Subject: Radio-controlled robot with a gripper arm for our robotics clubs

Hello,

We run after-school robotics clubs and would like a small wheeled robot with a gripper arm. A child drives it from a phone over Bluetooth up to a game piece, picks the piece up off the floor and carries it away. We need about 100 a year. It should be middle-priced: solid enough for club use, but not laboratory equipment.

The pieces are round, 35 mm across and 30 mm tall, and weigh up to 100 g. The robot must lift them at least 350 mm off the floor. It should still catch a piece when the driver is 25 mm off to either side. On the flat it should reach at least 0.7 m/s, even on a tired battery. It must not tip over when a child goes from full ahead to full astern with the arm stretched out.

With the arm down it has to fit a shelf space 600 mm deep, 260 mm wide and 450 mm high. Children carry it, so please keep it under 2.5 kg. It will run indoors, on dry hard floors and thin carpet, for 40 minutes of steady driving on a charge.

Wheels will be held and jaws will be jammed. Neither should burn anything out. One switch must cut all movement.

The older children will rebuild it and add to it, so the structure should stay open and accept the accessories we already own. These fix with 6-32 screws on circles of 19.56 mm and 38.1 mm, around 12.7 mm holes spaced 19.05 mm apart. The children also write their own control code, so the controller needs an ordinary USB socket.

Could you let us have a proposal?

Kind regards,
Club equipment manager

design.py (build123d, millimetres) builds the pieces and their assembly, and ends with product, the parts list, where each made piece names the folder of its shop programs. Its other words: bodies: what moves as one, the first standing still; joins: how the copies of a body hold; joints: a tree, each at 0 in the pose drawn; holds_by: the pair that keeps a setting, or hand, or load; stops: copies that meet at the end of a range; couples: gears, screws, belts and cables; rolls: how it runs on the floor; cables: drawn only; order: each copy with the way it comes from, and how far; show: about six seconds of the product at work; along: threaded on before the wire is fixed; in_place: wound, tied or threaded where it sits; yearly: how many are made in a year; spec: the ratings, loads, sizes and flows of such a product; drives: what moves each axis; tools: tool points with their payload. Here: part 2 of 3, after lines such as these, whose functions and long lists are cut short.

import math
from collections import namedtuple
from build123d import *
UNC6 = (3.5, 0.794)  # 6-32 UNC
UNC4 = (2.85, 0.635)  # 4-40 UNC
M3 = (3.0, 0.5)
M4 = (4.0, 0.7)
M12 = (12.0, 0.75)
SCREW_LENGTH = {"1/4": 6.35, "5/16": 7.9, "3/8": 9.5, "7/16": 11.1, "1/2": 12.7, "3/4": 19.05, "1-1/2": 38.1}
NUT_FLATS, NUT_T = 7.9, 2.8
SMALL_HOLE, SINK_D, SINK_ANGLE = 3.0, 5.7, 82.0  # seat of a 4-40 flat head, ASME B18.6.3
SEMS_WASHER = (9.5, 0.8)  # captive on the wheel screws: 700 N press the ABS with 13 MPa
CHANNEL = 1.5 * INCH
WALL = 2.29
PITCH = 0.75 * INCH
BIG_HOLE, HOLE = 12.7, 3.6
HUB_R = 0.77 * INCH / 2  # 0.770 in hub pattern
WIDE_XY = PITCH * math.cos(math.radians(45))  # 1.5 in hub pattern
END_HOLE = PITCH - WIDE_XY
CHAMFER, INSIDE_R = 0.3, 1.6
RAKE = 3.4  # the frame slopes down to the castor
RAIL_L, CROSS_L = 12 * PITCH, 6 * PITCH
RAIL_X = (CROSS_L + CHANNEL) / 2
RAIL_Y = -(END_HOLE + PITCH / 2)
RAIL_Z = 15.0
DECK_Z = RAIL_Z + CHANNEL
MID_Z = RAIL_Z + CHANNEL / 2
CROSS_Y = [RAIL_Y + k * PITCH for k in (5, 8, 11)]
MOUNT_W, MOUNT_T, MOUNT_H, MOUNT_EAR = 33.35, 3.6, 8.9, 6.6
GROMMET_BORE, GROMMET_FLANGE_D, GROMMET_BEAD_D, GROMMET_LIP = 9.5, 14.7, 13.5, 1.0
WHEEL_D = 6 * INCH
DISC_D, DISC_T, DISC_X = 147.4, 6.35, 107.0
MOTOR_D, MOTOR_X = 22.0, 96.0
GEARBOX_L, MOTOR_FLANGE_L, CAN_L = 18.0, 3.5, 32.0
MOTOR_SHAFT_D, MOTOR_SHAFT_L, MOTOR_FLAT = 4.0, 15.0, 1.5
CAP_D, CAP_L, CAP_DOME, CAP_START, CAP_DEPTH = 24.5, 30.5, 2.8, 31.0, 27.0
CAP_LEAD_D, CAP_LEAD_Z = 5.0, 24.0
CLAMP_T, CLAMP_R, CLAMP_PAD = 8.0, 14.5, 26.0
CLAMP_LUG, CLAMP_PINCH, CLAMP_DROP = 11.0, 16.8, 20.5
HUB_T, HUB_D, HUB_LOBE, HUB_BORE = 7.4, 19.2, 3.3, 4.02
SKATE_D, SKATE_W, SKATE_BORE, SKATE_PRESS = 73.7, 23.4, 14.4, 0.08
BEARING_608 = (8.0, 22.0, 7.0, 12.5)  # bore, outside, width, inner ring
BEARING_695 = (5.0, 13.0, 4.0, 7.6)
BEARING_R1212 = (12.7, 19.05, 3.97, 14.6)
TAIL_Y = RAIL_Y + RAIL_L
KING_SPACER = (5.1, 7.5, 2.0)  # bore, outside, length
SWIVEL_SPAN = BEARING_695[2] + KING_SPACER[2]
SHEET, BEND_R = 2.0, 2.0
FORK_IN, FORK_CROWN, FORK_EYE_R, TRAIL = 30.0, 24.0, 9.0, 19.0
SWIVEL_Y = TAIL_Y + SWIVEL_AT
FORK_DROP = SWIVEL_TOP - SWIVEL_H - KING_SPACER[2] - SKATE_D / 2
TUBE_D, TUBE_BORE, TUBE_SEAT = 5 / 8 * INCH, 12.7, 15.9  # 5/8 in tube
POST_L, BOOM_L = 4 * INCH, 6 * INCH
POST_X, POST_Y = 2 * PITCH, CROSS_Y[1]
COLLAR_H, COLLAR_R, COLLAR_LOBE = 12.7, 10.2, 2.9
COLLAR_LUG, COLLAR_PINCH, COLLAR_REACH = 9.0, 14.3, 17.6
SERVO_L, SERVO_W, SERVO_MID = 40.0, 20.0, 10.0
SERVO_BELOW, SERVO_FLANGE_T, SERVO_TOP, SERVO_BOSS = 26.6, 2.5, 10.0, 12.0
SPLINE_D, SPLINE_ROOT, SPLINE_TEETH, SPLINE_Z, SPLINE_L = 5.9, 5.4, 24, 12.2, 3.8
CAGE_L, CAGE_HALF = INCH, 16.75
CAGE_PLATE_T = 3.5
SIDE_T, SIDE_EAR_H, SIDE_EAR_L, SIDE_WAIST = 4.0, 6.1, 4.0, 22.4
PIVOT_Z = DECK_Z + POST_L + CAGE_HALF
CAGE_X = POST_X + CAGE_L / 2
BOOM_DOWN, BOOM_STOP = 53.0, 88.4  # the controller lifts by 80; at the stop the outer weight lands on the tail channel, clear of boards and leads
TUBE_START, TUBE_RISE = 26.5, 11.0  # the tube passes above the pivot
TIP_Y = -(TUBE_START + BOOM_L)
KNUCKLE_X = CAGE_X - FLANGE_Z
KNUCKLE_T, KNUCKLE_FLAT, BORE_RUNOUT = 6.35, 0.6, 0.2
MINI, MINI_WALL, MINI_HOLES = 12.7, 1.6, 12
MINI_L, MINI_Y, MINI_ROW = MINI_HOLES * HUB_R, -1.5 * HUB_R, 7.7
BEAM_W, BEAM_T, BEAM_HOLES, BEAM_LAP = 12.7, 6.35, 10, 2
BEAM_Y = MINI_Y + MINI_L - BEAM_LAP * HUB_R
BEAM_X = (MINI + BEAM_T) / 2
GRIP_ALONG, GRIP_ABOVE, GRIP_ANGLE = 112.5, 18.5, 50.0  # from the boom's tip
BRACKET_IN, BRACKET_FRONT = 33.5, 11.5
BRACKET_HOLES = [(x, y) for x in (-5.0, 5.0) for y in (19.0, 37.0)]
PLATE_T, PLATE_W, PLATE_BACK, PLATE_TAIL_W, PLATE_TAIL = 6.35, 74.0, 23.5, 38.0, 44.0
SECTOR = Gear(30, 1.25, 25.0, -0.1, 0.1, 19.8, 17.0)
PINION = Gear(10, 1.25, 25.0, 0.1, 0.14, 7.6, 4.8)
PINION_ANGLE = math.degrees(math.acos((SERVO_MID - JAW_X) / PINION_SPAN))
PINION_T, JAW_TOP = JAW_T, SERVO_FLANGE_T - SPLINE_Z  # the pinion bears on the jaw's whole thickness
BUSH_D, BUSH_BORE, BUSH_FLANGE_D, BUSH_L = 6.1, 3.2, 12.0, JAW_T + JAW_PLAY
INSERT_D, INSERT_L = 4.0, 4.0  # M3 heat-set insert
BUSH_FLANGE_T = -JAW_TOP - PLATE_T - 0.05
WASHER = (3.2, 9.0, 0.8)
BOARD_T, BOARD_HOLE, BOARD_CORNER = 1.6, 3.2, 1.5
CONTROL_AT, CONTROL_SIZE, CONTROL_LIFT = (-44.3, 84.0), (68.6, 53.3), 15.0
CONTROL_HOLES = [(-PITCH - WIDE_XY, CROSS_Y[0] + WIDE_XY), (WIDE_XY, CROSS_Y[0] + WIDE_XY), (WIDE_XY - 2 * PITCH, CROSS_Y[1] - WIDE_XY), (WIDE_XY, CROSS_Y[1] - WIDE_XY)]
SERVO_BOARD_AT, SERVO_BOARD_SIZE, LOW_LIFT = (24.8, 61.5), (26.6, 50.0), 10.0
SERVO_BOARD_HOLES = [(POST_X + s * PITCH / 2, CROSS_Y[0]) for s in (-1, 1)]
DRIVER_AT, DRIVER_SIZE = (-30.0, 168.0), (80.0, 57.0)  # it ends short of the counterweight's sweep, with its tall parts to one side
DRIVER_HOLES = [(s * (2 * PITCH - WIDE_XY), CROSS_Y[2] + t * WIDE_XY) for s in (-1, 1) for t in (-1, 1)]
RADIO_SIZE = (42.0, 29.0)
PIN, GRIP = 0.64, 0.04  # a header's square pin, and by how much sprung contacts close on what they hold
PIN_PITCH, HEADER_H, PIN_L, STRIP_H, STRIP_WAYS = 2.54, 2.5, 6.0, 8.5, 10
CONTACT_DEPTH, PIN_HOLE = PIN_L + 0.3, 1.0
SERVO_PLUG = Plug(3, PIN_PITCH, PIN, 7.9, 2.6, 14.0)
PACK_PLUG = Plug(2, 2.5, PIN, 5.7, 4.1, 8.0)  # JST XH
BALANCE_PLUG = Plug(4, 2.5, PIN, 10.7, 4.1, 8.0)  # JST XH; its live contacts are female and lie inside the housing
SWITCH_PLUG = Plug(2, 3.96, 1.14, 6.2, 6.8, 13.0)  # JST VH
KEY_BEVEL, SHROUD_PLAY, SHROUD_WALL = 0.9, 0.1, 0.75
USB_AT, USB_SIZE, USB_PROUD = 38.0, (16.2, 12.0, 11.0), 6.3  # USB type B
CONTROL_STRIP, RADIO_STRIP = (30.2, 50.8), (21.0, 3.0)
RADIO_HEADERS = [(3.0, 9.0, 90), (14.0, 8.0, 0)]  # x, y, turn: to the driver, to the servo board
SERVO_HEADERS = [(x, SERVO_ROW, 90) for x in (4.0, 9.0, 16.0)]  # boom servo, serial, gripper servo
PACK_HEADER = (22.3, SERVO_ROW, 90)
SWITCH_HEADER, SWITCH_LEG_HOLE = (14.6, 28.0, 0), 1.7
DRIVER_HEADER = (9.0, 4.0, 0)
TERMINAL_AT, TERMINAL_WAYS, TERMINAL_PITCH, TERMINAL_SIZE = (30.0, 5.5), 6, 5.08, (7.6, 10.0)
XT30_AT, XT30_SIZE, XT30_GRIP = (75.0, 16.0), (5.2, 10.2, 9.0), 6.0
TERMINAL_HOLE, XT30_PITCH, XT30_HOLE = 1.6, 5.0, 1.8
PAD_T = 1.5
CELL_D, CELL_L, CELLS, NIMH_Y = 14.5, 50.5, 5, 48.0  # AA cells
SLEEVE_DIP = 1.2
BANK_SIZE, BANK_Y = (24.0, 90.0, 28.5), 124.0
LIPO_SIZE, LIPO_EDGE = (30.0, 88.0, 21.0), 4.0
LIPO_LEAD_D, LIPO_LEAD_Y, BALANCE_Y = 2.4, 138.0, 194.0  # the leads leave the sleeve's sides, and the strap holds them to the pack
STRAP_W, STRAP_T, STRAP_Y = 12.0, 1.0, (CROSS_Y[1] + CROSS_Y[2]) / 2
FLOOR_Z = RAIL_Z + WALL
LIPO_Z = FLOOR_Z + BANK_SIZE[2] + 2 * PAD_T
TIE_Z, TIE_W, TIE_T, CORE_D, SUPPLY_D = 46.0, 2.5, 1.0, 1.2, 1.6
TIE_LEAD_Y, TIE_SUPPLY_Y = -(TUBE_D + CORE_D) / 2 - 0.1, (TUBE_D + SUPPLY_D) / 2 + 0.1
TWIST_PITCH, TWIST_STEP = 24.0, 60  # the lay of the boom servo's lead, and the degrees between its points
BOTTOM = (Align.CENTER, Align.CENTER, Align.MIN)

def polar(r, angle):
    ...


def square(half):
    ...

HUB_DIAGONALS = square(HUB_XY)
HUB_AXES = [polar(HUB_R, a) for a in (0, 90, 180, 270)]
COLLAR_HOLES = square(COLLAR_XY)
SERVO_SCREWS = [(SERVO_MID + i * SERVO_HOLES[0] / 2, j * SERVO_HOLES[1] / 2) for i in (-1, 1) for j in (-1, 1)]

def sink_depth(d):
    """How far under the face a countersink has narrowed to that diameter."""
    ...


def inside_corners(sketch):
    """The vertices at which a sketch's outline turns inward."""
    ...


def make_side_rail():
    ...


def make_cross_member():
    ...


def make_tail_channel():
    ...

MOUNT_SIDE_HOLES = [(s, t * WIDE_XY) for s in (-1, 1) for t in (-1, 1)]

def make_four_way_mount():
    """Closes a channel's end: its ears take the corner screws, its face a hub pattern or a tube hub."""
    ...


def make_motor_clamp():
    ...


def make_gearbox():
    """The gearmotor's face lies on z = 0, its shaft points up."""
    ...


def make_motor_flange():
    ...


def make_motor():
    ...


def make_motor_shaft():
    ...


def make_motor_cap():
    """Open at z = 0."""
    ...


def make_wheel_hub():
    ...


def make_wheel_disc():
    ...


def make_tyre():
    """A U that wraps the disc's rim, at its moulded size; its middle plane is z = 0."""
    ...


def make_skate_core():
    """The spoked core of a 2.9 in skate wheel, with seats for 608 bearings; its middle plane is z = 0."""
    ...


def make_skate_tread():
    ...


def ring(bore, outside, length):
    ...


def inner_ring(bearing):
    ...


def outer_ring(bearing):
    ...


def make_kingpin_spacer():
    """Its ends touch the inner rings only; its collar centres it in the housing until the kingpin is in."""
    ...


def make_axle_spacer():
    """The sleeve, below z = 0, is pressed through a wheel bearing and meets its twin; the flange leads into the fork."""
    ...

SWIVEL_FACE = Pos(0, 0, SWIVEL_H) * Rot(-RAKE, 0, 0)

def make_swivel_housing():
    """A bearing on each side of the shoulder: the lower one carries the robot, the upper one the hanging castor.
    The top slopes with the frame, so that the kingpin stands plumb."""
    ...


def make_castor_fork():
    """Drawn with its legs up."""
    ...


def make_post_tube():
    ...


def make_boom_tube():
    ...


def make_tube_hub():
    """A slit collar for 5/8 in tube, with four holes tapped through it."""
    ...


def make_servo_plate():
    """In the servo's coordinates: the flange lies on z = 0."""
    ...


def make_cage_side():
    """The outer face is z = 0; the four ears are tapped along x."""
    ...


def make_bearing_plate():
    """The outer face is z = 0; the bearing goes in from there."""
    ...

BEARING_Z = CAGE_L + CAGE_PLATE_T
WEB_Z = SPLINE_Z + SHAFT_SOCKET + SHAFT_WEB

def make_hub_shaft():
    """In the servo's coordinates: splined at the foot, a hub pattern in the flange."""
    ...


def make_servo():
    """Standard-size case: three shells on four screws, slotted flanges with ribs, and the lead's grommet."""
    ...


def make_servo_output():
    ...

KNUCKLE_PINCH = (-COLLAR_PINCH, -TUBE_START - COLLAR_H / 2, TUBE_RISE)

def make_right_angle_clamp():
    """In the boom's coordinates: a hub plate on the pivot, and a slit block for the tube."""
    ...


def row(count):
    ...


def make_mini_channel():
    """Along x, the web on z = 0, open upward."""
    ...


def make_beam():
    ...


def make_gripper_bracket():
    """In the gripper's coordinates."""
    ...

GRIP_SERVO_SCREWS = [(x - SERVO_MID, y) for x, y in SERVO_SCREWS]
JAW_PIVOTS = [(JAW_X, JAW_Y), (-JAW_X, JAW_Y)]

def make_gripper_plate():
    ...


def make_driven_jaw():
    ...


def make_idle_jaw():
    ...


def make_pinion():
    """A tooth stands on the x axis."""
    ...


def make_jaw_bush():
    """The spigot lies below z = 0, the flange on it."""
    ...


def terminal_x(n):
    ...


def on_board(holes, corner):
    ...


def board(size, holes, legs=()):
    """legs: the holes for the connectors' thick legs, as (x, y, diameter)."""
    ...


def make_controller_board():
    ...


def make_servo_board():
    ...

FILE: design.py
def make_driver_board():
    terminals = [(TERMINAL_AT[0] + terminal_x(n), TERMINAL_AT[1], TERMINAL_HOLE) for n in range(1, TERMINAL_WAYS + 1)]
    return board(DRIVER_SIZE, on_board(DRIVER_HOLES, DRIVER_AT), terminals + [(XT30_AT[0], XT30_AT[1] + s * XT30_PITCH / 2, XT30_HOLE) for s in (-1, 1)])


def make_radio_board():
    return board(RADIO_SIZE, [], [(RADIO_STRIP[0] + (n - (STRIP_WAYS - 1) / 2) * PIN_PITCH, RADIO_STRIP[1], PIN_HOLE) for n in range(STRIP_WAYS)])


def board_spacer(length):
    with BuildPart() as part:
        with BuildSketch():
            RegularPolygon(2.5, 6, major_radius=False)
        extrude(amount=length)
        Hole(M3[0] / 2)
    return part.part


def make_socket_strip():
    with BuildPart() as part:
        Box(STRIP_WAYS * PIN_PITCH, PIN_PITCH, STRIP_H, align=BOTTOM)
        with Locations((0, 0, STRIP_H - CONTACT_DEPTH)):
            with GridLocations(PIN_PITCH, 0, STRIP_WAYS, 1):
                Box(PIN - GRIP, PIN - GRIP, STRIP_H, align=BOTTOM, mode=Mode.SUBTRACT)
    return part.part


def make_pin_strip():
    """A stacking header: sockets on the radio board, and long pins through it that bottom in the controller's strip."""
    with BuildPart() as part:
        add(make_socket_strip())
        with GridLocations(PIN_PITCH, 0, STRIP_WAYS, 1):
            Box(PIN, PIN, BOARD_T + HEADER_H + CONTACT_DEPTH, align=(Align.CENTER, Align.CENTER, Align.MAX))
    return part.part


def plug_outline(plug, play=0.0):
    """Keyed by two bevelled edges."""
    with BuildSketch() as outline:
        Rectangle(plug.length + 2 * play, plug.width + 2 * play)
        chamfer(outline.vertices().group_by(Axis.Y)[-1], KEY_BEVEL)
    return outline.sketch


def keyed_plug(plug):
    with BuildPart() as part:
        extrude(plug_outline(plug), amount=plug.height)
        with GridLocations(plug.pitch, 0, plug.ways, 1):
            Box(plug.pin - GRIP, plug.pin - GRIP, CONTACT_DEPTH, align=BOTTOM, mode=Mode.SUBTRACT)
    return part.part


def keyed_socket(plug, below=HEADER_H):
    """Pins in a shroud, which takes the plug from above, down to z = 0."""
    rim = 2 * (SHROUD_PLAY + SHROUD_WALL)
    with BuildPart() as part:
        with Locations((0, 0, -below)):
            Box(plug.length + rim, plug.width + rim, below + PIN_L + 0.5, align=BOTTOM)
        extrude(plug_outline(plug, SHROUD_PLAY), amount=plug.height, mode=Mode.SUBTRACT)
        chamfer(part.faces().sort_by(Axis.Z)[-1].inner_wires()[0].edges(), CHAMFER)
        with GridLocations(plug.pitch, 0, plug.ways, 1):
            Box(plug.pin, plug.pin, PIN_L, align=BOTTOM)
    return part.part


USB_NOSE = (8.5, 8.0, 7.3)


def make_usb_socket():
    """Its mouth lies on x = 0."""
    with BuildPart() as part:
        Box(*USB_SIZE, align=(Align.MIN, Align.CENTER, Align.MIN))
        with Locations((0, 0, USB_SIZE[2] / 2)):
            Box(USB_NOSE[0], USB_NOSE[1] - GRIP, USB_NOSE[2] - GRIP, align=(Align.MIN, Align.CENTER, Align.CENTER), mode=Mode.SUBTRACT)
    return part.part


def usb_plug(nose, grip):
    """The nose points to +x from the origin; a ribbed sleeve guards the cable."""
    with BuildPart() as part:
        Box(*grip, align=(Align.MAX, Align.CENTER, Align.CENTER))
        fillet(part.edges().filter_by(Axis.X), 2)
        Box(*nose, align=(Align.MIN, Align.CENTER, Align.CENTER))
        with Locations(Plane((-grip[0], 0, 0), z_dir=(-1, 0, 0))):
            Cone(3.4, 2.4, 11, align=BOTTOM)
            for k in range(4):
                with Locations((0, 0, 1 + 2.4 * k)):
                    Cylinder(3.8 - 0.25 * k, 1.2, align=BOTTOM)
    return part.part


USB_A_NOSE, USB_A_GRIP, USB_B_GRIP = (11.0, 12.0, 4.5), (16.0, 15.0, 8.0), (20.0, 11.0, 10.0)


def make_terminal_block():
    """The wires go in from -y."""
    with BuildPart() as part:
        Box(TERMINAL_WAYS * TERMINAL_PITCH, *TERMINAL_SIZE, align=BOTTOM)
        chamfer(part.edges().filter_by(Axis.X).group_by(Axis.Z)[-1], 1.2)
        with GridLocations(TERMINAL_PITCH, 0, TERMINAL_WAYS, 1):
            with Locations((0, 0, TERMINAL_SIZE[1])):
                Hole(1.8, 1.5)
            with Locations((0, -TERMINAL_SIZE[0] / 2, 3.5)):
                Box(3, 8, 3, mode=Mode.SUBTRACT)
    return part.part


def make_xt30_socket():
    with BuildPart() as part:
        Box(*XT30_SIZE, align=BOTTOM)
        chamfer(part.edges().filter_by(Axis.Z).group_by(Axis.Y)[-1], 0.6)
        with Locations((0, 0, XT30_SIZE[2] - 6)):
            Box(XT30_SIZE[0] - 1.4 - GRIP, XT30_SIZE[1] - 1.4 - GRIP, 6, align=BOTTOM, mode=Mode.SUBTRACT)
    return part.part


def make_xt30_plug():
    with BuildPart() as part:
        Box(XT30_SIZE[0], XT30_SIZE[1], XT30_GRIP, align=BOTTOM)
        chamfer(part.edges().filter_by(Axis.Z).group_by(Axis.Y)[-1], 0.6)
        Box(XT30_SIZE[0] - 1.4, XT30_SIZE[1] - 1.4, 6, align=(Align.CENTER, Align.CENTER, Align.MAX))
    return part.part


SWITCH_BODY, SWITCH_BUSH, SWITCH_TAGS = (17.0, 22.0, 11.0), 6.0, (4.0, 6.0)


def make_main_switch():
    """Two poles side by side. Its shoulder lies on z = 0, inside the channel."""
    with BuildPart() as part:
        Box(*SWITCH_BODY, align=(Align.CENTER, Align.CENTER, Align.MAX))
        Cylinder(M12[0] / 2, SWITCH_BUSH, align=BOTTOM)
        with Locations(Location((0, 0, SWITCH_BUSH - 2), (12, 0, 0))):
            Cone(1.8, 2.3, 11, align=BOTTOM)
        with Locations(*[(i * SWITCH_TAGS[0], j * SWITCH_TAGS[1], -SWITCH_BODY[2] - 4) for i, j in square(1)]):
            Box(4.8, 0.8, 4, align=BOTTOM)
    return part.part


def make_servo_pack():
    """Five cells side by side along y; the shrunk sleeve dips between them."""
    with BuildPart() as part:
        with BuildSketch() as outline:
            Rectangle(CELL_D - 2 * SLEEVE_DIP, (CELLS - 1) * CELL_D)
            with GridLocations(0, CELL_D, 1, CELLS):
                Circle(CELL_D / 2)
            fillet(inside_corners(outline.sketch), 4)
        extrude(amount=CELL_L)
        fillet(part.edges().group_by(Axis.Z)[-1], 1.5)
    return part.part


def make_power_bank():
    with BuildPart() as part:
        Box(*BANK_SIZE, align=(Align.CENTER, Align.MIN, Align.MIN))
        fillet(part.edges().filter_by(Axis.Y), 3)
        with Locations((0, BANK_SIZE[1], BANK_SIZE[2] / 2)):
            Box(USB_A_NOSE[1] - GRIP, USB_A_NOSE[0], USB_A_NOSE[2] - GRIP, align=(Align.CENTER, Align.MAX, Align.CENTER), mode=Mode.SUBTRACT)
    return part.part


def make_motor_pack():
    """Its protection board and thermistor lie under the sleeve; the charger balances the cells through a lead of their own."""
    with BuildPart() as part:
        Box(*LIPO_SIZE, align=(Align.CENTER, Align.MIN, Align.MIN))
        fillet(part.edges(), LIPO_EDGE)
    return part.part


def make_pack_strap():
    """Round the left rail, whose underside is y = 0, and over the two packs that lie in it."""
    top = LIPO_Z + LIPO_SIZE[2] - RAIL_Z
    with BuildSketch() as held:
        Polygon((-CHANNEL / 2, 0), (CHANNEL / 2, 0), (CHANNEL / 2, CHANNEL), (LIPO_SIZE[0] / 2, top), (-LIPO_SIZE[0] / 2, top), (-CHANNEL / 2, CHANNEL), align=None)
        fillet(held.vertices().group_by(Axis.Y)[-1], LIPO_EDGE + 1)
    with BuildPart() as part:
        with BuildSketch():
            offset(held.sketch, amount=STRAP_T)
            add(held.sketch, mode=Mode.SUBTRACT)
            with Locations((0, -STRAP_T)):
                Rectangle(CHANNEL - 4, STRAP_T, align=(Align.CENTER, Align.MAX))  # its ends lap
        extrude(amount=STRAP_W / 2, both=True)
    return part.part


def pad(width, length):
    with BuildPart() as part:
        Box(width, length, PAD_T, align=BOTTOM)
    return part.part


def make_cable_tie():
    """Round the post, the boom servo's three cores in front of it and the two switch leads behind it."""
    with BuildSketch() as held:
        Circle(TUBE_D / 2)
        for y, count, d in ((TIE_LEAD_Y, 3, CORE_D), (TIE_SUPPLY_Y, 2, SUPPLY_D)):
            with Locations((0, y)):
                SlotOverall(count * d + 0.4, d + 0.2)
            Rectangle((count - 1) * d, abs(y), align=(Align.CENTER, Align.MIN if y > 0 else Align.MAX))
    with BuildPart() as part:
        with BuildSketch():
            offset(held.sketch, amount=TIE_T)
        extrude(amount=TIE_W)
        with Locations((TUBE_D / 2 + 2, 0, TIE_W / 2)):
            Box(4, 4.5, 4)
        extrude(held.sketch, amount=2 * TIE_W, both=True, mode=Mode.SUBTRACT)
    return part.part


def make_grommet():
    """For a large hole of the channel: the wall lies from z = 0 to WALL, the flange below it."""
    bore, seat = GROMMET_BORE / 2, BIG_HOLE / 2
    with BuildPart() as part:
        with BuildSketch(Plane.XZ):
            Polygon((bore, -GROMMET_LIP), (GROMMET_FLANGE_D / 2, -GROMMET_LIP), (GROMMET_FLANGE_D / 2, 0), (seat, 0), (seat, WALL), (GROMMET_BEAD_D / 2, WALL),
                    (seat - 0.2, WALL + GROMMET_LIP), (bore, WALL + GROMMET_LIP), align=None)
        revolve(axis=Axis.Z)
    return part.part


THREAD_CAP_L = 9.0


def make_thread_cap():
    with BuildPart() as part:
        Cylinder(3, THREAD_CAP_L, align=BOTTOM)
        fillet(part.edges().group_by(Axis.Z)[0], 1.5)
        with Locations((0, 0, THREAD_CAP_L)):
            Hole((UNC6[0] - GRIP) / 2, THREAD_CAP_L - 0.8)
    return part.part


# ---------------------------------------------------------------- fasteners


def screw(d, length, head_d, head_h, key=None, round_top=0.3):
    """With a hexagon socket of that key, or else a cross recess."""
    with BuildPart() as part:
        Cylinder(head_d / 2, head_h, align=BOTTOM)
        (chamfer if key else fillet)(part.edges().group_by(Axis.Z)[-1], round_top)
        Cylinder(d / 2, length, align=(Align.CENTER, Align.CENTER, Align.MAX))
        chamfer(part.edges().group_by(Axis.Z)[0], 0.12 * d)
        with BuildSketch(Plane.XY.offset(head_h)):
            if key:
                RegularPolygon(key / 2, 6, major_radius=False)
            else:
                Rectangle(0.5 * head_d, 0.8)
                Rectangle(0.8, 0.5 * head_d)
        extrude(amount=-0.55 * head_h, mode=Mode.SUBTRACT)
    return part.part


def cap_screw(size):
    return screw(UNC6[0], SCREW_LENGTH[size], 5.7, 3.5, 2.78)


def sems_screw(size):
    """A cap screw with a captive washer, whose underside is z = 0."""
    with BuildPart() as part:
        with Locations((0, 0, SEMS_WASHER[1])):
            add(cap_screw(size))
        Cylinder(SEMS_WASHER[0] / 2, SEMS_WASHER[1], align=BOTTOM)
    return part.part


def flat_screw(size):
    """A 4-40 flat head; the face that it is sunk into is z = 0."""
    d, length, head = UNC4[0], SCREW_LENGTH[size], SINK_D - 0.3
    with BuildPart() as part:
        with BuildSketch(Plane.XZ):
            Polygon((0, 0), (0, -length), (d / 2 - CHAMFER, -length), (d / 2, CHAMFER - length), (d / 2, -sink_depth(d)), (head / 2, -sink_depth(head)), (head / 2, 0), align=None)
        revolve(axis=Axis.Z)
        with BuildSketch():
            Rectangle(2.8, 0.7)
            Rectangle(0.7, 2.8)
        extrude(amount=-1.2, mode=Mode.SUBTRACT)
    return part.part


def pan_screw(size):
    return screw(UNC6[0], SCREW_LENGTH[size], 6.8, 2.5, round_top=1.6)


def small_pan_screw(size):
    return screw(UNC4[0], SCREW_LENGTH[size], 5.6, 2.0, round_top=1.3)


def nut(d, flats, height):
    with BuildPart() as part:
        with BuildSketch():
            RegularPolygon(flats / 2, 6, major_radius=False)
        extrude(amount=height)
        Hole(d / 2)
    return part.part


def lock_nut(d, flats, height, collar):
    with BuildPart() as part:
        add(nut(d, flats, height - collar))
        Cylinder(0.46 * flats, height, align=BOTTOM)
        Hole(d / 2)
    return part.part


def make_insert():
    with BuildPart() as part:
        Cylinder(INSERT_D / 2, INSERT_L, align=(Align.CENTER, Align.CENTER, Align.MAX))
        Hole(M3[0] / 2)
    return part.part


def make_set_screw():
    with BuildPart() as part:
        Cylinder(M4[0] / 2, 8, align=(Align.CENTER, Align.CENTER, Align.MAX))
        chamfer(part.edges().group_by(Axis.Z)[0], 0.5)
        with BuildSketch():
            RegularPolygon(1, 6, major_radius=False)
        extrude(amount=-2, mode=Mode.SUBTRACT)
    return part.part


# ---------------------------------------------------------------- places


def aim(at, z, x=None):
    return Plane(at, x_dir=x, z_dir=z).location


UP, DOWN, LEFT, RIGHT, FRONT, REAR = (0, 0, 1), (0, 0, -1), (1, 0, 0), (-1, 0, 0), (0, -1, 0), (0, 1, 0)
FLIP = Rot(180, 0, 0)
SIDES = (1, -1)  # left, right

CHASSIS = Pos(0, 0, WHEEL_D / 2) * Rot(-RAKE, 0, 0)
RAILS = [CHASSIS * aim((s * RAIL_X, RAIL_Y, RAIL_Z), UP, REAR) for s in SIDES]
MEMBERS = [CHASSIS * aim((-CROSS_L / 2, y, DECK_Z), DOWN, LEFT) for y in CROSS_Y]
TAIL = CHASSIS * aim((0, TAIL_Y, DECK_Z), DOWN, REAR)
AXLES = [CHASSIS * aim((0, 0, 0), (s, 0, 0), (0, s, 0)) for s in SIDES]  # z outward, y up
MOTORS = [a * Pos(0, 0, MOTOR_X) for a in AXLES]
CAPS = [CHASSIS * aim((s * (MOTOR_X - CAP_START), 0, 0), (-s, 0, 0), (0, 0, s)) for s in SIDES]
CLAMPS = [CHASSIS * aim((s * (RAIL_X + WIDE_XY) - CLAMP_T / 2, 0, 0), LEFT, REAR) for s in SIDES]
HUBS = [a * Pos(0, 0, DISC_X - HUB_T) for a in AXLES]
DISCS = [a * Pos(0, 0, DISC_X) for a in AXLES]

SWIVEL = CHASSIS * Pos(0, SWIVEL_Y, DECK_Z - WALL) * SWIVEL_FACE.inverse()
FORK = SWIVEL * aim((0, 0, -KING_SPACER[2]), DOWN, RIGHT)
CASTOR = SWIVEL * aim((0, TRAIL, -KING_SPACER[2] - FORK_DROP), LEFT, REAR)

POST = CHASSIS * Pos(POST_X, POST_Y, DECK_Z)
CAGE = CHASSIS * aim((CAGE_X, POST_Y, PIVOT_Z), RIGHT, REAR)  # the boom servo's coordinates
CAGE_SIDES = [CHASSIS * aim((POST_X, POST_Y, PIVOT_Z - s * CAGE_HALF), (0, 0, s), LEFT) for s in SIDES]
BEARING_PLATE = CAGE * Pos(0, 0, BEARING_Z) * FLIP
BOOM = CHASSIS * Pos(0, POST_Y, PIVOT_Z) * Rot(BOOM_DOWN + RAKE, 0, 0)
SHAFT = BOOM * aim((CAGE_X, 0, 0), RIGHT, REAR)
TIP = BOOM * aim((0, TIP_Y, TUBE_RISE), FRONT, LEFT)
TUBE_HUBS = [POST * Rot(0, 0, 90), POST * Pos(0, 0, POST_L) * FLIP, TIP * aim((0, 0, -COLLAR_H), UP, REAR)]
MINI_CHANNEL = BOOM * aim((MINI / 2, MINI_Y, 0), RIGHT, REAR)
BEAM = BOOM * aim((MINI / 2, BEAM_Y, 0), LEFT, REAR)
WEIGHTS = [BOOM * aim((BEAM_X, MINI_Y + MINI_L + (k + 0.5) * SKATE_W, 0), REAR, UP) for k in range(3)]
KNUCKLE_SCREW = BOOM * Pos(*KNUCKLE_PINCH) * Pos(0, 0, COLLAR_LUG / 2)

GRIPPER = BOOM * Pos(0, TIP_Y - GRIP_ALONG, TUBE_RISE + GRIP_ABOVE) * Rot(-GRIP_ANGLE, 0, 0)
GRIP_SERVO = GRIPPER * aim((SERVO_MID, 0, SERVO_FLANGE_T), DOWN, RIGHT)
GRIP_OUTPUT = GRIP_SERVO * Rot(0, 0, 180 / PINION.teeth - PINION_ANGLE)
JAWS = [GRIPPER * Pos(x, y, JAW_TOP) for x, y in JAW_PIVOTS]
BUSHES = [GRIPPER * Pos(x, y, -PLATE_T) * FLIP for x, y in JAW_PIVOTS]

MOUNTS = [CHASSIS * aim((s * CROSS_L / 2, y, MID_Z), (-s, 0, 0), REAR) for y in CROSS_Y for s in SIDES] + [CHASSIS * aim((0, TAIL_Y, MID_Z), REAR, LEFT), TIP]

CONTROLLER = CHASSIS * Pos(*CONTROL_AT, DECK_Z + CONTROL_LIFT)
SERVO_BOARD = CHASSIS * Pos(*SERVO_BOARD_AT, DECK_Z + LOW_LIFT)
DRIVER = CHASSIS * Pos(*DRIVER_AT, DECK_Z + LOW_LIFT)
STRIP = CONTROLLER * Pos(*CONTROL_STRIP, BOARD_T)
RADIO = STRIP * Pos(-RADIO_STRIP[0], -RADIO_STRIP[1], STRIP_H + HEADER_H)
USB = CONTROLLER * Pos(-USB_PROUD, USB_AT, BOARD_T)
TERMINALS = DRIVER * Pos(*TERMINAL_AT, BOARD_T)
XT30 = DRIVER * Pos(*XT30_AT, BOARD_T)
*PLUGS, PACK_INLET, SWITCH_LOOP = [on * Pos(x, y, BOARD_T + HEADER_H) * Rot(0, 0, turn) for on, some in
                                   ((SERVO_BOARD, SERVO_HEADERS), (RADIO, RADIO_HEADERS), (DRIVER, [DRIVER_HEADER]), (SERVO_BOARD, [PACK_HEADER, SWITCH_HEADER])) for x, y, turn in some]
LEAD_JOINT = BOOM * aim((-16, -14, TUBE_RISE + 1), (0.8, -0.6, 0), UP)
TALL_SPACERS = [CHASSIS * Pos(x, y, DECK_Z) for x, y in CONTROL_HOLES]
LOW_SPACERS = [CHASSIS * Pos(x, y, DECK_Z) for x, y in SERVO_BOARD_HOLES + DRIVER_HOLES]
GROMMET_WALLS = [(k, s, t) for k in (0, 1) for s in SIDES for t in (-1, 1)] + [(2, 1, -1)]  # cross member, side, front or rear wall
GROMMETS = [CHASSIS * aim((s * POST_X, CROSS_Y[k] + t * (CHANNEL / 2 - WALL), MID_Z), (0, t, 0)) for k, s, t in GROMMET_WALLS]
SWITCH = CHASSIS * aim((POST_X, TAIL_Y - WALL, MID_Z), REAR, LEFT)

NIMH = CHASSIS * Pos(RAIL_X + CHANNEL / 2 - WALL - PAD_T - CELL_D / 2, NIMH_Y + CELLS * CELL_D / 2, FLOOR_Z)
BANK = CHASSIS * Pos(RAIL_X, BANK_Y, FLOOR_Z + PAD_T)
LIPO = CHASSIS * Pos(RAIL_X, BANK_Y, LIPO_Z)
PADS = [BANK * Pos(0, BANK_SIZE[1] / 2, -PAD_T), LIPO * Pos(0, BANK_SIZE[1] / 2, -PAD_T), NIMH * aim((CELL_D / 2, 0, CHANNEL / 2), LEFT, UP)]
STRAP = CHASSIS * aim((RAIL_X, STRAP_Y, RAIL_Z), FRONT, LEFT)
BALANCE = CHASSIS * aim((RAIL_X + (LIPO_SIZE[0] + BALANCE_PLUG.width) / 2, BALANCE_Y, DECK_Z + BALANCE_PLUG.length / 2), FRONT, UP)  # on the rail's rim, beside the pack
BANK_PLUG = BANK * aim((0, BANK_SIZE[1], BANK_SIZE[2] / 2), UP, FRONT)

# Screws: each place has its z axis along the way that the screw comes from.
# Those in the tube hubs and the hub shaft, and the plain nuts, go in with medium thread-locker; none goes near ABS, and the wheel screws have a dry nylon patch
MOUNT_SCREWS = [m * aim((s * (CHANNEL / 2 if m is not TIP else BRACKET_IN / 2 + SHEET), y, END_HOLE), (s, 0, 0)) for m in MOUNTS for s, y in MOUNT_SIDE_HOLES]
RAIL_SCREWS = [m * aim((x, y, -WALL), DOWN) for m in MOUNTS[:-1] for x, y in sorted(HUB_AXES, key=lambda p: (m * Pos(*p)).position.Z * (-1 if m is MOUNTS[6] else 1))]
CLAMP_SCREWS = [c * aim((s * PITCH / 2, FLOOR_Z, CLAMP_T / 2), REAR) for c in CLAMPS for s in SIDES]
MOTOR_PINCH_SCREWS = [c * aim((CLAMP_LUG / 2, -CLAMP_PINCH, CLAMP_T / 2), LEFT) for c in CLAMPS]
PINCH_SCREWS = [h * aim((COLLAR_PINCH, COLLAR_LUG / 2, COLLAR_H / 2), REAR) for h in TUBE_HUBS]
WHEEL_SCREWS = [d * Pos(x, y, DISC_T) for d in DISCS for x, y in HUB_DIAGONALS]
SET_SCREWS = [h * aim((0, MOTOR_FLAT + 8, HUB_T / 2), REAR) for h in HUBS]
SWIVEL_SCREWS = [SWIVEL * SWIVEL_FACE * Pos(x, y, WALL) for x, y in HUB_DIAGONALS]
HUB_SCREWS = [on * Pos(x, y, grip) for on, grip in ((POST * FLIP, WALL), (CAGE_SIDES[0], SIDE_T), (TIP, MOUNT_T)) for x, y in COLLAR_HOLES]
BOOM_SERVO_SCREWS = [CAGE * Pos(x, y, SERVO_FLANGE_T) for x, y in SERVO_SCREWS]
SERVO_PLATE_SCREWS = [CAGE * aim((x, y, -CAGE_PLATE_T), DOWN) for x, y in square(WIDE_XY)]  # socket heads, as pan heads would crowd the servo's case
CAGE_SCREWS = [CAGE * Pos(x, y, BEARING_Z) for x, y in square(WIDE_XY)]
SPLINE_SCREW, PINION_SCREW = SHAFT * Pos(0, 0, WEB_Z), GRIP_OUTPUT * Pos(0, 0, SPLINE_Z + PINION_T)
KNUCKLE_SCREWS = [BOOM * aim((KNUCKLE_X - KNUCKLE_T, 0, s * HUB_R), RIGHT) for s in SIDES]
TAIL_SCREWS = [MINI_CHANNEL * Pos(x, 0, MINI_WALL) for x in row(3)[::2]]
BEAM_SCREWS = [MINI_CHANNEL * Pos(x, 0, MINI_WALL) for x in row(MINI_HOLES)[-BEAM_LAP:]]
CROSS_HOLE = BEAM * Pos(row(BEAM_HOLES)[-1], 0, 0)
NUTS = [BEAM * Pos(x, 0, BEAM_T) * Rot(0, 0, 30) for x in row(BEAM_LAP)] + [CROSS_HOLE * FLIP * Rot(0, 0, 30), CROSS_HOLE * Pos(0, 0, BEAM_T) * Rot(0, 0, 30)]
CROSS_SCREW = CROSS_HOLE * Pos(0, 0, (BEAM_T - SCREW_LENGTH["1-1/2"]) / 2) * FLIP
BRACKET_SCREWS = [GRIPPER * Pos(x, y, SHEET) for x, y in BRACKET_HOLES]
GRIP_SCREWS = [GRIPPER * Pos(x, y, SERVO_FLANGE_T) for x, y in GRIP_SERVO_SCREWS]

PIVOT_INSERTS = [GRIPPER * Pos(x, y) for x, y in JAW_PIVOTS]
PIVOT_WASHERS = [b * Pos(0, 0, BUSH_FLANGE_T + BUSH_L) for b in BUSHES]
PIVOT_SCREWS = [w * Pos(0, 0, WASHER[2]) for w in PIVOT_WASHERS]
DECK_SCREWS = [s * Pos(0, 0, -WALL) * FLIP for s in TALL_SPACERS]
CONTROLLER_SCREWS = [s * Pos(0, 0, CONTROL_LIFT + BOARD_T) for s in TALL_SPACERS]
BOARD_SCREWS = [s * Pos(0, 0, -WALL) * FLIP for s in LOW_SPACERS] + [s * Pos(0, 0, LOW_LIFT + BOARD_T) for s in LOW_SPACERS]

if __name__ == "__main__":
    rail, member, mount, clamp, tube_hub, cage_side = make_side_rail(), make_cross_member(), make_four_way_mount(), make_motor_clamp(), make_tube_hub(), make_cage_side()
    gearbox, flange, motor, shaft, cap = make_gearbox(), make_motor_flange(), make_motor(), make_motor_shaft(), make_motor_cap()
    hub, disc, tyre, core, tread = make_wheel_hub(), make_wheel_disc(), make_tyre(), make_skate_core(), make_skate_tread()
    servo, output = make_servo(), make_servo_output()
    king_spacer, axle_spacer, bush, washer, set_screw = make_kingpin_spacer(), make_axle_spacer(), make_jaw_bush(), ring(*WASHER), make_set_screw()
    swivel_inner, swivel_outer, skate_inner, skate_outer = inner_ring(BEARING_695), outer_ring(BEARING_695), inner_ring(BEARING_608), outer_ring(BEARING_608)
    tall_spacer, low_spacer, header, plug, tape = board_spacer(CONTROL_LIFT), board_spacer(LOW_LIFT), keyed_socket(SERVO_PLUG), keyed_plug(SERVO_PLUG), pad(18, 60)
    caps = {size: cap_screw(size) for size in SCREW_LENGTH}
    pans = {size: pan_screw(size) for size in ("1/4", "5/16")}
    small_pans = {size: small_pan_screw(size) for size in ("5/16", "3/8")}
    hub_screw, wheel_screw, hex_nut, insert = flat_screw("3/8"), sems_screw("1/2"), nut(UNC6[0], NUT_FLATS, NUT_T), make_insert()
    m3, grommet = {length: screw(M3[0], length, 5.6, 2.4, round_top=1.3) for length in (6, 8, 10, 20)}, make_grommet()
    assembly = Compound(children=[
        *[at * rail for at in RAILS],  # Side rail
        *[at * member for at in MEMBERS],  # Cross member
        TAIL * make_tail_channel(),  # Tail channel-1
        *[at * mount for at in MOUNTS],  # Four-way mount
        *[at * caps["5/16"] for at in MOUNT_SCREWS],  # Mount screw
        *[at * caps["1/4"] for at in RAIL_SCREWS],  # Rail screw
        *[at * clamp for at in CLAMPS],  # Motor clamp
        *[at * caps["1/4"] for at in CLAMP_SCREWS],  # Clamp screw
        *[at * caps["7/16"] for at in MOTOR_PINCH_SCREWS],  # Motor pinch screw
        *[at * caps["3/8"] for at in PINCH_SCREWS],  # Pinch screw
        *[at * gearbox for at in MOTORS],  # Gearbox
        *[at * flange for at in MOTORS],  # Motor flange
        *[at * motor for at in MOTORS],  # Motor
        *[at * shaft for at in MOTORS],  # Motor shaft
        *[at * cap for at in CAPS],  # Motor cap
        *[at * hub for at in HUBS],  # Wheel hub
        *[at * set_screw for at in SET_SCREWS],  # Set screw
        *[at * disc for at in DISCS],  # Wheel disc
        *[at * Pos(0, 0, DISC_T / 2) * tyre for at in DISCS],  # Tyre
        *[at * wheel_screw for at in WHEEL_SCREWS],  # Wheel screw
        SWIVEL * make_swivel_housing(),  # Swivel housing-1
        *[at * caps["5/16"] for at in SWIVEL_SCREWS],  # Swivel screw
        *[SWIVEL * Pos(0, 0, k * SWIVEL_SPAN) * swivel_outer for k in (0, 1)],  # Swivel bearing outer
        *[SWIVEL * Pos(0, 0, k * SWIVEL_SPAN) * swivel_inner for k in (0, 1)],  # Swivel bearing inner
        *[SWIVEL * Pos(0, 0, k * SWIVEL_SPAN - KING_SPACER[2]) * king_spacer for k in range(3)],  # Kingpin spacer
        SWIVEL * Pos(0, 0, 2 * SWIVEL_SPAN) * screw(5, 25, 8.5, 5, 4),  # Kingpin-1
        FORK * make_castor_fork(),  # Castor fork-1
        FORK * Pos(0, 0, SHEET) * lock_nut(5, 8, 6.2, 1.5),  # Kingpin nut-1
        CASTOR * core,  # Rear wheel-1
        CASTOR * tread,  # Rear tread-1
        *[CASTOR * Pos(0, 0, z) * skate_outer for z in (SKATE_W / 2 - BEARING_608[2], -SKATE_W / 2)],  # Wheel bearing outer
        *[CASTOR * Pos(0, 0, z) * skate_inner for z in (SKATE_W / 2 - BEARING_608[2], -SKATE_W / 2)],  # Wheel bearing inner
        *[side * Pos(0, 0, SKATE_W / 2) * axle_spacer for side in (CASTOR, CASTOR * FLIP)],  # Axle spacer
        CASTOR * Pos(0, 0, FORK_IN / 2 + SHEET) * screw(6, 45, 10, 6, 5, 0.5),  # Axle-1
        CASTOR * FLIP * Pos(0, 0, FORK_IN / 2 + SHEET) * lock_nut(6, 10, 7, 1.8),  # Axle nut-1
        *[at * tube_hub for at in TUBE_HUBS],  # Tube hub
        *[at * hub_screw for at in HUB_SCREWS],  # Hub screw
        POST * make_post_tube(),  # Post tube-1
        POST * Pos(0, 0, TIE_Z) * make_cable_tie(),  # Cable tie-1
        *[at * cage_side for at in CAGE_SIDES],  # Cage side
        CAGE * make_servo_plate(),  # Servo plate-1
        CAGE * servo,  # Boom servo-1
        SHAFT * output,  # Boom servo output-1
        BEARING_PLATE * make_bearing_plate(),  # Bearing plate-1
        BEARING_PLATE * outer_ring(BEARING_R1212),  # Boom bearing outer-1
        BEARING_PLATE * inner_ring(BEARING_R1212),  # Boom bearing inner-1
        *[at * pans["1/4"] for at in BOOM_SERVO_SCREWS],  # Boom servo screw
        *[at * caps["5/16"] for at in SERVO_PLATE_SCREWS],  # Servo plate screw
        *[at * pans["5/16"] for at in CAGE_SCREWS],  # Cage screw
        SHAFT * make_hub_shaft(),  # Hub shaft-1
        SPLINE_SCREW * m3[8],  # Spline screw-1
        PINION_SCREW * m3[10],  # Pinion screw-1
        BOOM * make_right_angle_clamp(),  # Right-angle clamp-1
        *[at * caps["7/16"] for at in KNUCKLE_SCREWS],  # Flange screw
        KNUCKLE_SCREW * caps["3/4"],  # Boom pinch screw-1
        KNUCKLE_SCREW * Pos(0, 0, -SCREW_LENGTH["3/4"] - 1.5) * make_thread_cap(),  # Thread cap-1
        TIP * Pos(0, 0, -BOOM_L) * make_boom_tube(),  # Boom tube-1
        MINI_CHANNEL * make_mini_channel(),  # Mini channel-1
        *[at * caps["1/2"] for at in TAIL_SCREWS],  # Tail screw
        BEAM * make_beam(),  # Beam-1
        *[at * caps["3/4"] for at in BEAM_SCREWS],  # Beam screw
        *[at * core for at in WEIGHTS[::2]],  # Orange weight
        *[at * tread for at in WEIGHTS[::2]],  # Orange tread
        WEIGHTS[1] * core,  # Blue weight-1
        WEIGHTS[1] * tread,  # Blue tread-1
        CROSS_SCREW * caps["1-1/2"],  # Cross screw-1
        *[at * hex_nut for at in NUTS],  # Nut
        GRIPPER * make_gripper_bracket(),  # Gripper bracket-1
        GRIPPER * make_gripper_plate(),  # Gripper plate-1
        *[at * small_pans["5/16"] for at in BRACKET_SCREWS],  # Bracket screw
        GRIP_SERVO * servo,  # Gripper servo-1
        GRIP_OUTPUT * output,  # Gripper servo output-1
        *[at * small_pans["3/8"] for at in GRIP_SCREWS],  # Servo screw
        GRIP_OUTPUT * Pos(0, 0, SPLINE_Z) * make_pinion(),  # Pinion-1
        JAWS[0] * make_driven_jaw(),  # Driven jaw-1
        JAWS[1] * make_idle_jaw(),  # Idle jaw-1
        *[at * insert for at in PIVOT_INSERTS],  # Pivot insert
        *[at * bush for at in BUSHES],  # Jaw bush
        *[at * washer for at in PIVOT_WASHERS],  # Pivot washer
        *[at * m3[20] for at in PIVOT_SCREWS],  # Pivot screw
        *[at * tall_spacer for at in TALL_SPACERS],  # Tall spacer
        *[at * low_spacer for at in LOW_SPACERS],  # Low spacer
        *[at * m3[6] for at in BOARD_SCREWS],  # Board screw
        *[at * m3[10] for at in DECK_SCREWS],  # Deck screw
        *[at * m3[8] for at in CONTROLLER_SCREWS],  # Controller screw
        *[at * grommet for at in GROMMETS],  # Grommet
        CONTROLLER * make_controller_board(),  # Controller board-1
        SERVO_BOARD * make_servo_board(),  # Servo board-1
        DRIVER * make_driver_board(),  # Driver board-1
        RADIO * make_radio_board(),  # Radio board-1
        STRIP * make_socket_strip(),  # Socket strip-1
        RADIO * Pos(*RADIO_STRIP, BOARD_T) * make_pin_strip(),  # Pin strip-1
        *[at * header for at in PLUGS],  # Header
        *[at * plug for at in PLUGS],  # Plug
        PACK_INLET * keyed_socket(PACK_PLUG),  # Servo pack socket-1
        PACK_INLET * keyed_plug(PACK_PLUG),  # Servo pack plug-1
        SWITCH_LOOP * keyed_socket(SWITCH_PLUG),  # Switch socket-1
        SWITCH_LOOP * keyed_plug(SWITCH_PLUG),  # Switch plug-1
        LEAD_JOINT * plug,  # Gripper plug-1
        LEAD_JOINT * keyed_socket(SERVO_PLUG, SERVO_PLUG.height / 2),  # Extension socket-1
        USB * make_usb_socket(),  # USB socket-1
        USB * Pos(0, 0, USB_SIZE[2] / 2) * usb_plug(USB_NOSE, USB_B_GRIP),  # USB B plug-1
        BANK_PLUG * usb_plug(USB_A_NOSE, USB_A_GRIP),  # USB A plug-1
        TERMINALS * make_terminal_block(),  # Terminal block-1
        XT30 * make_xt30_socket(),  # Pack socket-1
        XT30 * Pos(0, 0, XT30_SIZE[2]) * make_xt30_plug(),  # Pack plug-1
        SWITCH * make_main_switch(),  # Main switch-1
        SWITCH * Pos(0, 0, WALL) * nut(M12[0], 14, 2.2),  # Switch nut-1
        NIMH * make_servo_pack(),  # Servo pack-1
        BANK * make_power_bank(),  # Power bank-1
        LIPO * make_motor_pack(),  # Motor pack-1
        BALANCE * keyed_plug(BALANCE_PLUG),  # Balance plug-1
        *[at * tape for at in PADS],  # Pad
        STRAP * make_pack_strap(),  # Pack strap-1
    ])


def made(folder, material="aluminium 6061-T6", finish="polished aluminium", **more):
    return {"folder": folder, "material": material, "finish": finish, **more}


def thread(size, male, start, end):
    return {"male": male, "d": size[0], "pitch": size[1], "from": [0, 0, start], "to": [0, 0, end]}


def inch_screw(kind, size, thread_size=UNC6):
    name = "6-32" if thread_size is UNC6 else "4-40"
    return {"bought": f"{kind} screw {name} UNC x {size} in", "material": "steel", "finish": "zinc steel", "threads": [thread(thread_size, True, 0, -SCREW_LENGTH[size])]}


def bought(name, material, finish, grams, **more):
    return {"bought": name, "material": material, "finish": finish, "grams": grams, **more}


def spot(frame, *at):
    return [round(v, 3) for v in (frame * Pos(*at)).position]


def way(frame, direction=UP, length=1):
    return [round(v * length, 4) for v in (frame * Pos(*direction)).position - frame.position]


def copies(name, *numbers):
    return [f"{name}-{n}" for n in numbers]


def put(names, frame, direction=UP, travel=40):
    return {"put": names if isinstance(names, list) else [names], "from": way(frame, direction), "travel": travel}


def screw_in(name, places, first, last, travel=30, out=None):
    """One step a screw, along its own axis; out: the way by which it leaves a channel after a short lift."""
    if out:
        return [{"put": [f"{name}-{n}"], "path": [way(places[n - 1], UP, travel), way(CHASSIS, out, 60)]} for n in range(first, last + 1)]
    return [put(f"{name}-{n}", places[n - 1], UP, travel) for n in range(first, last + 1)]


def group(name, *steps):
    return {"group": name, "steps": [s for step in steps for s in (step if isinstance(step, list) else [step])]}


def lead(d, finish, *stretches):
    """A cable through stretches of (body, frame, points), running smoothly from point to point."""
    points = [(body, Vector(*spot(frame, *p))) for body, frame, some in stretches for p in some]
    legs = [(b[1] - a[1]).normalized() for a, b in zip(points, points[1:])]
    ways = [legs[0], *[(a + b).normalized() for a, b in zip(legs, legs[1:])], legs[-1]]
    return {"d": d, "finish": finish, "through": [[body, [round(v, 2) for v in p], [round(v, 3) for v in w]] for (body, p), w in zip(points, ways)]}


def twisted(core, *line):
    """The points of one of three cores that are twisted round a line on the frame; core 0 starts in front of it."""
    path, across, points = Spline(*line), Vector(FRONT), []
    steps = round(path.length / TWIST_PITCH * 360 / TWIST_STEP)
    for n in range(steps + 1):
        along = path % (n / steps)
        across = (across - along * across.dot(along)).normalized()
        u, v = polar(CORE_D / math.sqrt(3), 120 * core + TWIST_STEP * n)
        points.append(tuple(path @ (n / steps) + across * u + along.cross(across) * v))
    return points


def on_frame(*points):
    return "frame", CHASSIS, points


def at_pin(place, plug, pin, leaving=False):
    points = [((pin - (plug.ways + 1) / 2) * plug.pitch, 0, plug.height + z) for z in (6, 0)]
    return "frame", place, points[::-1] if leaving else points


def at_plug(n, pin, leaving=False):
    """Pin 1 is ground, 2 plus and 3 the signal."""
    return at_pin(PLUGS[n - 1], SERVO_PLUG, pin, leaving)


def from_switch(pole, tag):
    """From a tag of the main switch out through the rear member's grommet."""
    x, z = pole * SWITCH_TAGS[0], tag * SWITCH_TAGS[1]
    return on_frame((POST_X + x, TAIL_Y - WALL - SWITCH_BODY[2] - 3, MID_Z + z), *[(POST_X + x / 2, y, MID_Z + z / 3) for y in (182, 174)])


def at_terminal(n):
    x = terminal_x(n)
    return "frame", TERMINALS, [(x, -14.5, -4.5), (x, -8, 3), (x, -1, 3.5)]


def member_steps(k):
    grommets = [{"put": [f"Grommet-{n}"], "path": [way(GROMMETS[n - 1], DOWN, 6), way(CHASSIS, DOWN, 60)]} for n, wall in enumerate(GROMMET_WALLS, 1) if wall[0] == k - 1]
    return [{"put": [f"Cross member-{k}"]}, *grommets, *[put(f"Four-way mount-{n}", MOUNTS[n - 1], DOWN, 20) for n in (2 * k - 1, 2 * k)], *screw_in("Mount screw", MOUNT_SCREWS, 8 * k - 7, 8 * k)]


def spacer_steps(kind, screw_name, screws, numbers, skip=0):
    """Each spacer is held under its board and screwed to it from above."""
    return [step for n in numbers for step in (put(f"{kind} spacer-{n}", CHASSIS, DOWN), *screw_in(screw_name, screws, n + skip, n + skip))]


def drive_steps(k):
    gearmotor = [f"{name}-{k}" for name in ("Gearbox", "Motor flange", "Motor", "Motor shaft")]
    axle = AXLES[k - 1]
    return [
        put(f"Motor clamp-{k}", CHASSIS, DOWN), *screw_in("Clamp screw", CLAMP_SCREWS, 2 * k - 1, 2 * k, 50),
        put(gearmotor, axle, UP, 70), *screw_in("Motor pinch screw", MOTOR_PINCH_SCREWS, k, k), put(f"Motor cap-{k}", axle, DOWN, 30),
        put(f"Wheel hub-{k}", axle), *screw_in("Set screw", SET_SCREWS, k, k),
        group(f"wheel {k}", {"put": [f"Wheel disc-{k}"]}, put(f"Tyre-{k}", axle, UP, 15)), put(f"@wheel {k}", axle),
        *screw_in("Wheel screw", WHEEL_SCREWS, 4 * k - 3, 4 * k),
    ]


def motor_leads(s, terminals):
    """From the brush tags through the cap, along the rail, through two cross members and up to the driver."""
    tag, hole, x = s * (MOTOR_X - GEARBOX_L - MOTOR_FLANGE_L - CAN_L - 2), s * (MOTOR_X - CAP_START - CAP_LEAD_Z), s * POST_X
    # Plus on the upper tag turns a shaft anticlockwise, seen from its end. The motors face opposite ways, so the right one's leads
    # cross inside its cap: with plus on both red leads, both wheels roll ahead
    in_cap = lambda k: [(tag, 0, 5 * s * k), (tag, 8, k) if s > 0 else (tag + k, 8, 0)]
    return [lead(1.8, finish, on_frame(*in_cap(k), (hole, 14, k), (s * 48, 20, k), (s * (56 + k), 23, 7), (s * 55, 27 - k, 18 + k), (s * 49, 43, 28 + k), (x + s, 59, MID_Z + 2 + k), (x, 75, MID_Z + 1 + k),
                                       (x, 150, MID_Z + k), (x - s, 158, MID_Z + 1 + k), (x - s * 12, 163, MID_Z + 12 + k)), at_terminal(n))
            for finish, k, n in (("red plastic", 1, terminals[0]), ("black plastic", -1, terminals[1]))]


def pack_lead(finish, pin_y, z):
    """Along the pack's inner side and under the strap, then up and over into the XT30: between strap and plug it is too short to reach the counterweight."""
    x, start, (plug_x, plug_y) = RAIL_X - (LIPO_SIZE[0] + LIPO_LEAD_D) / 2, STRAP_Y + STRAP_W / 2 + 1, [a + b for a, b in zip(DRIVER_AT, XT30_AT)]
    y, top = plug_y + pin_y, DECK_Z + LOW_LIFT + BOARD_T + XT30_SIZE[2] + XT30_GRIP
    rise = [(x, start + u, z + y - start + v) for u, v in (polar(y - start, a) for a in range(-90, 1, 30))]
    bow = [((x + plug_x) / 2 + u, y, top + 2 + v) for u, v in (polar((x - plug_x) / 2, a) for a in range(0, 181, 30))]
    return lead(LIPO_LEAD_D, finish, on_frame((x + LIPO_LEAD_D / 2, LIPO_LEAD_Y, z), (x, LIPO_LEAD_Y + 10, z), (x, start - STRAP_W - 2, z), (x, start - 4, z), *rise, (x, y, top - 2), *bow, (plug_x, y, top)))


GEARMOTOR = "planetary gear motor 22 mm 12 V 116 rpm, 4.9 A stall"
BOOM_SERVO = "standard servo 6 V 1.7 N m, metal gears"
GRIPPER_SERVO = "standard servo 6 V 0.4 N m, case 40.0 x 20.0"
SKATE = "skate wheel 2.9 in, polyurethane 80A on a nylon core"
SPLINE_THREAD = [thread(M3, False, SPLINE_Z + SPLINE_L, SPLINE_Z + SPLINE_L - 8.5)]
GEAR_RATIO = SECTOR.teeth / PINION.teeth
WHEEL_PARTS = ("Motor shaft", "Wheel hub", "Set screw", "Wheel disc", "Tyre")

product = {
    "name": "Boom and gripper bot",
    "yearly": 100,
    "pieces": {
        "Side rail": made("side_rail"),
        "Cross member": made("cross_member"),
        "Tail channel": made("tail_channel"),
        "Four-way mount": made("four_way_mount"),
        "Motor clamp": made("motor_clamp"),
        "Motor cap": made("motor_cap", "acetal (POM)", "black plastic"),
        "Wheel hub": made("wheel_hub"),
        "Wheel disc": made("wheel_disc", "ABS", "black plastic"),
        "Tyre": made("tyre", "rubber NR", "black rubber"),
        "Swivel housing": made("swivel_housing"),
        "Kingpin spacer": made("kingpin_spacer"),
        "Castor fork": made("castor_fork", "aluminium 5052-H32"),
        "Axle spacer": made("axle_spacer"),
        "Tube hub": made("tube_hub"),
        "Post tube": made("post_tube"),
        "Cage side": made("cage_side"),
        "Servo plate": made("servo_plate"),
        "Bearing plate": made("bearing_plate"),
        "Hub shaft": made("hub_shaft"),
        "Right-angle clamp": made("right_angle_clamp"),
        "Boom tube": made("boom_tube"),
        "Mini channel": made("mini_channel"),
        "Beam": made("beam"),
        "Gripper bracket": made("gripper_bracket"),
        "Gripper plate": made("gripper_plate", "ABS", "black plastic"),
        "Driven jaw": made("driven_jaw", "ABS", "black plastic"),
        "Idle jaw": made("idle_jaw", "ABS", "black plastic"),
        "Pinion": made("pinion", "brass C360", "brass"),
        "Jaw bush": made("jaw_bush", "brass C360", "blackened brass"),
        "Controller board": made("controller_board", "FR4", "#14607a plastic"),
        "Radio board": made("radio_board", "FR4", "#b8461e plastic"),
        "Driver board": made("driver_board", "FR4", "#1c1c1c plastic"),
        "Servo board": made("servo_board", "FR4", "#1d5a2e plastic"),
        "Gearbox": bought(GEARMOTOR, "steel", "steel", 34),
        "Motor flange": bought(GEARMOTOR, "PA6", "black plastic", 2),
        "Motor": bought(GEARMOTOR, "steel", "nickel", 50),
        "Motor shaft": bought(GEARMOTOR, "steel", "steel", 3),
        "Boom servo": bought(BOOM_SERVO, "ABS", "black plastic", 52),
        "Boom servo output": bought(BOOM_SERVO, "brass", "brass", 3, threads=SPLINE_THREAD),
        "Gripper servo": bought(GRIPPER_SERVO, "ABS", "black plastic", 37),
        "Gripper servo output": bought(GRIPPER_SERVO, "PA6", "white plastic", 1, threads=SPLINE_THREAD),
        "Orange weight": bought(f"orange {SKATE}", "PA6", "#f2481c plastic", 18),
        "Orange tread": bought(f"orange {SKATE}", "TPU", "#f2481c plastic", 52),
        "Blue weight": bought(f"blue {SKATE}", "PA6", "#16348e plastic", 18),
        "Blue tread": bought(f"blue {SKATE}", "TPU", "#16348e plastic", 52),
        "Rear wheel": bought(f"blue {SKATE}", "PA6", "#16348e plastic", 18),
        "Rear tread": bought(f"blue {SKATE}", "TPU", "#16348e plastic", 52),
        "Swivel bearing outer": {"bought": "BEARING 695"},
        "Swivel bearing inner": {"bought": "BEARING 695"},
        "Wheel bearing outer": {"bought": "BEARING 608"},
        "Wheel bearing inner": {"bought": "BEARING 608"},
        "Boom bearing outer": bought("ball bearing R1212ZZ 1/2 x 3/4 x 5/32 in", "steel", "steel", 2),
        "Boom bearing inner": bought("ball bearing R1212ZZ 1/2 x 3/4 x 5/32 in", "steel", "steel", 1),
        "Mount screw": inch_screw("socket cap", "5/16"),
        "Rail screw": inch_screw("socket cap", "1/4"),
        "Clamp screw": inch_screw("socket cap", "1/4"),
        "Motor pinch screw": inch_screw("socket cap", "7/16"),
        "Pinch screw": inch_screw("socket cap", "3/8"),
        "Wheel screw": bought("socket cap sems screw 6-32 UNC x 1/2 in, with a captive 3/8 in washer and a nylon patch", "steel", "zinc steel", 1.7,
                              threads=[thread(UNC6, True, 0, SEMS_WASHER[1] - SCREW_LENGTH["1/2"])]),
        "Swivel screw": inch_screw("socket cap", "5/16"),
        "Hub screw": bought("countersunk screw 4-40 UNC x 3/8 in, 82 degrees", "steel", "zinc steel", 0.5, threads=[thread(UNC4, True, -round(sink_depth(UNC4[0]), 2), -SCREW_LENGTH["3/8"])]),
        "Boom servo screw": inch_screw("pan head", "1/4"),
        "Servo plate screw": inch_screw("socket cap", "5/16"),
        "Cage screw": inch_screw("pan head", "5/16"),
        "Flange screw": inch_screw("socket cap", "7/16"),
        "Boom pinch screw": inch_screw("socket cap", "3/4"),
        "Tail screw": inch_screw("socket cap", "1/2"),
        "Beam screw": inch_screw("socket cap", "3/4"),
        "Cross screw": inch_screw("socket cap", "1-1/2"),
        "Bracket screw": inch_screw("pan head", "5/16", UNC4),
        "Servo screw": inch_screw("pan head", "3/8", UNC4),
        "Nut": bought("hexagon nut 6-32 UNC", "steel", "zinc steel", 1, threads=[thread(UNC6, False, 0, NUT_T)]),
        "Pivot washer": bought("large flat washer M3, ISO 7093", "steel", "zinc steel", 0.4),
        "Thread cap": bought("vinyl thread cap no. 6", "PVC", "red plastic", 0.2),
        "Set screw": {"bought": "ISO4026 M4x8"},
        "Kingpin": {"bought": "ISO4762 M5x25"},
        "Kingpin nut": {"bought": "ISO7040 M5"},
        "Axle": {"bought": "ISO4762 M6x45"},
        "Axle nut": {"bought": "ISO7040 M6"},
        "Spline screw": {"bought": "ISO7045 M3x8"},
        "Pinion screw": {"bought": "ISO7045 M3x10"},
        "Pivot screw": {"bought": "ISO7045 M3x20"},
        "Pivot insert": {"bought": "INSERT M3x4"},
        "Board screw": {"bought": "ISO7045 M3x6"},
        "Deck screw": {"bought": "ISO7045 M3x10"},
        "Controller screw": {"bought": "ISO7045 M3x8"},
        "Grommet": bought("push-in grommet for a 12.7 hole, bore 9.5", "TPE", "clear", 0.3),
        "Tall spacer": bought("hexagon spacer M3 x 15, nylon", "PA6", "black plastic", 0.3, threads=[thread(M3, False, 0, CONTROL_LIFT)]),
        "Low spacer": bought("hexagon spacer M3 x 10, brass", "brass", "nickel", 1.2, threads=[thread(M3, False, 0, LOW_LIFT)]),
        "Socket strip": bought("socket strip 1 x 10, 2.54 mm", "PBT-GF30", "black plastic", 0.8),
        "Pin strip": bought("stacking header 1 x 10, 2.54 mm", "PBT-GF30", "black plastic", 1),
        "Header": bought("keyed shrouded pin header 1 x 3, 2.54 mm, 3 A", "PBT-GF30", "black plastic", 0.4),
        "Plug": bought("keyed servo plug, 3 ways, 3 A", "PA6", "black plastic", 0.4),
        "Servo pack socket": bought("keyed board socket JST XH, 2 ways, 3 A", "PA6", "black plastic", 0.3),
        "Servo pack plug": bought("keyed plug JST XH, 2 ways, 3 A", "PA6", "black plastic", 0.3),
        "Switch socket": bought("keyed board socket JST VH, 2 ways, 10 A", "PA6", "black plastic", 0.7),
        "Switch plug": bought("keyed plug JST VH, 2 ways, 10 A", "PA6", "black plastic", 0.7),
        "Gripper plug": bought("keyed servo plug, 3 ways, 3 A", "PA6", "black plastic", 0.4),
        "Extension socket": bought("keyed servo lead socket, 3 ways, 3 A", "PA6", "black plastic", 0.6),
        "USB socket": bought("USB type B socket", "steel", "nickel", 3),
        "USB B plug": bought("USB type B plug", "PVC", "#4a78b8 plastic", 6),
        "USB A plug": bought("USB type A plug", "PVC", "#4a78b8 plastic", 6),
        "Terminal block": bought("screw terminal block, 6 ways, 5.08 mm, 15 A", "PA6", "black plastic", 6),
        "Pack socket": bought("XT30 board socket 15 A", "PA6", "black plastic", 1),
        "Pack plug": bought("XT30 plug 15 A", "PA6", "black plastic", 1),
        "Main switch": bought("toggle switch, two poles on-off, 12 V 15 A", "bakelite", "nickel", 20, threads=[thread(M12, True, 0, SWITCH_BUSH)]),
        "Switch nut": bought("panel nut M12 x 0.75", "brass", "nickel", 1, threads=[thread(M12, False, 0, 2.2)]),
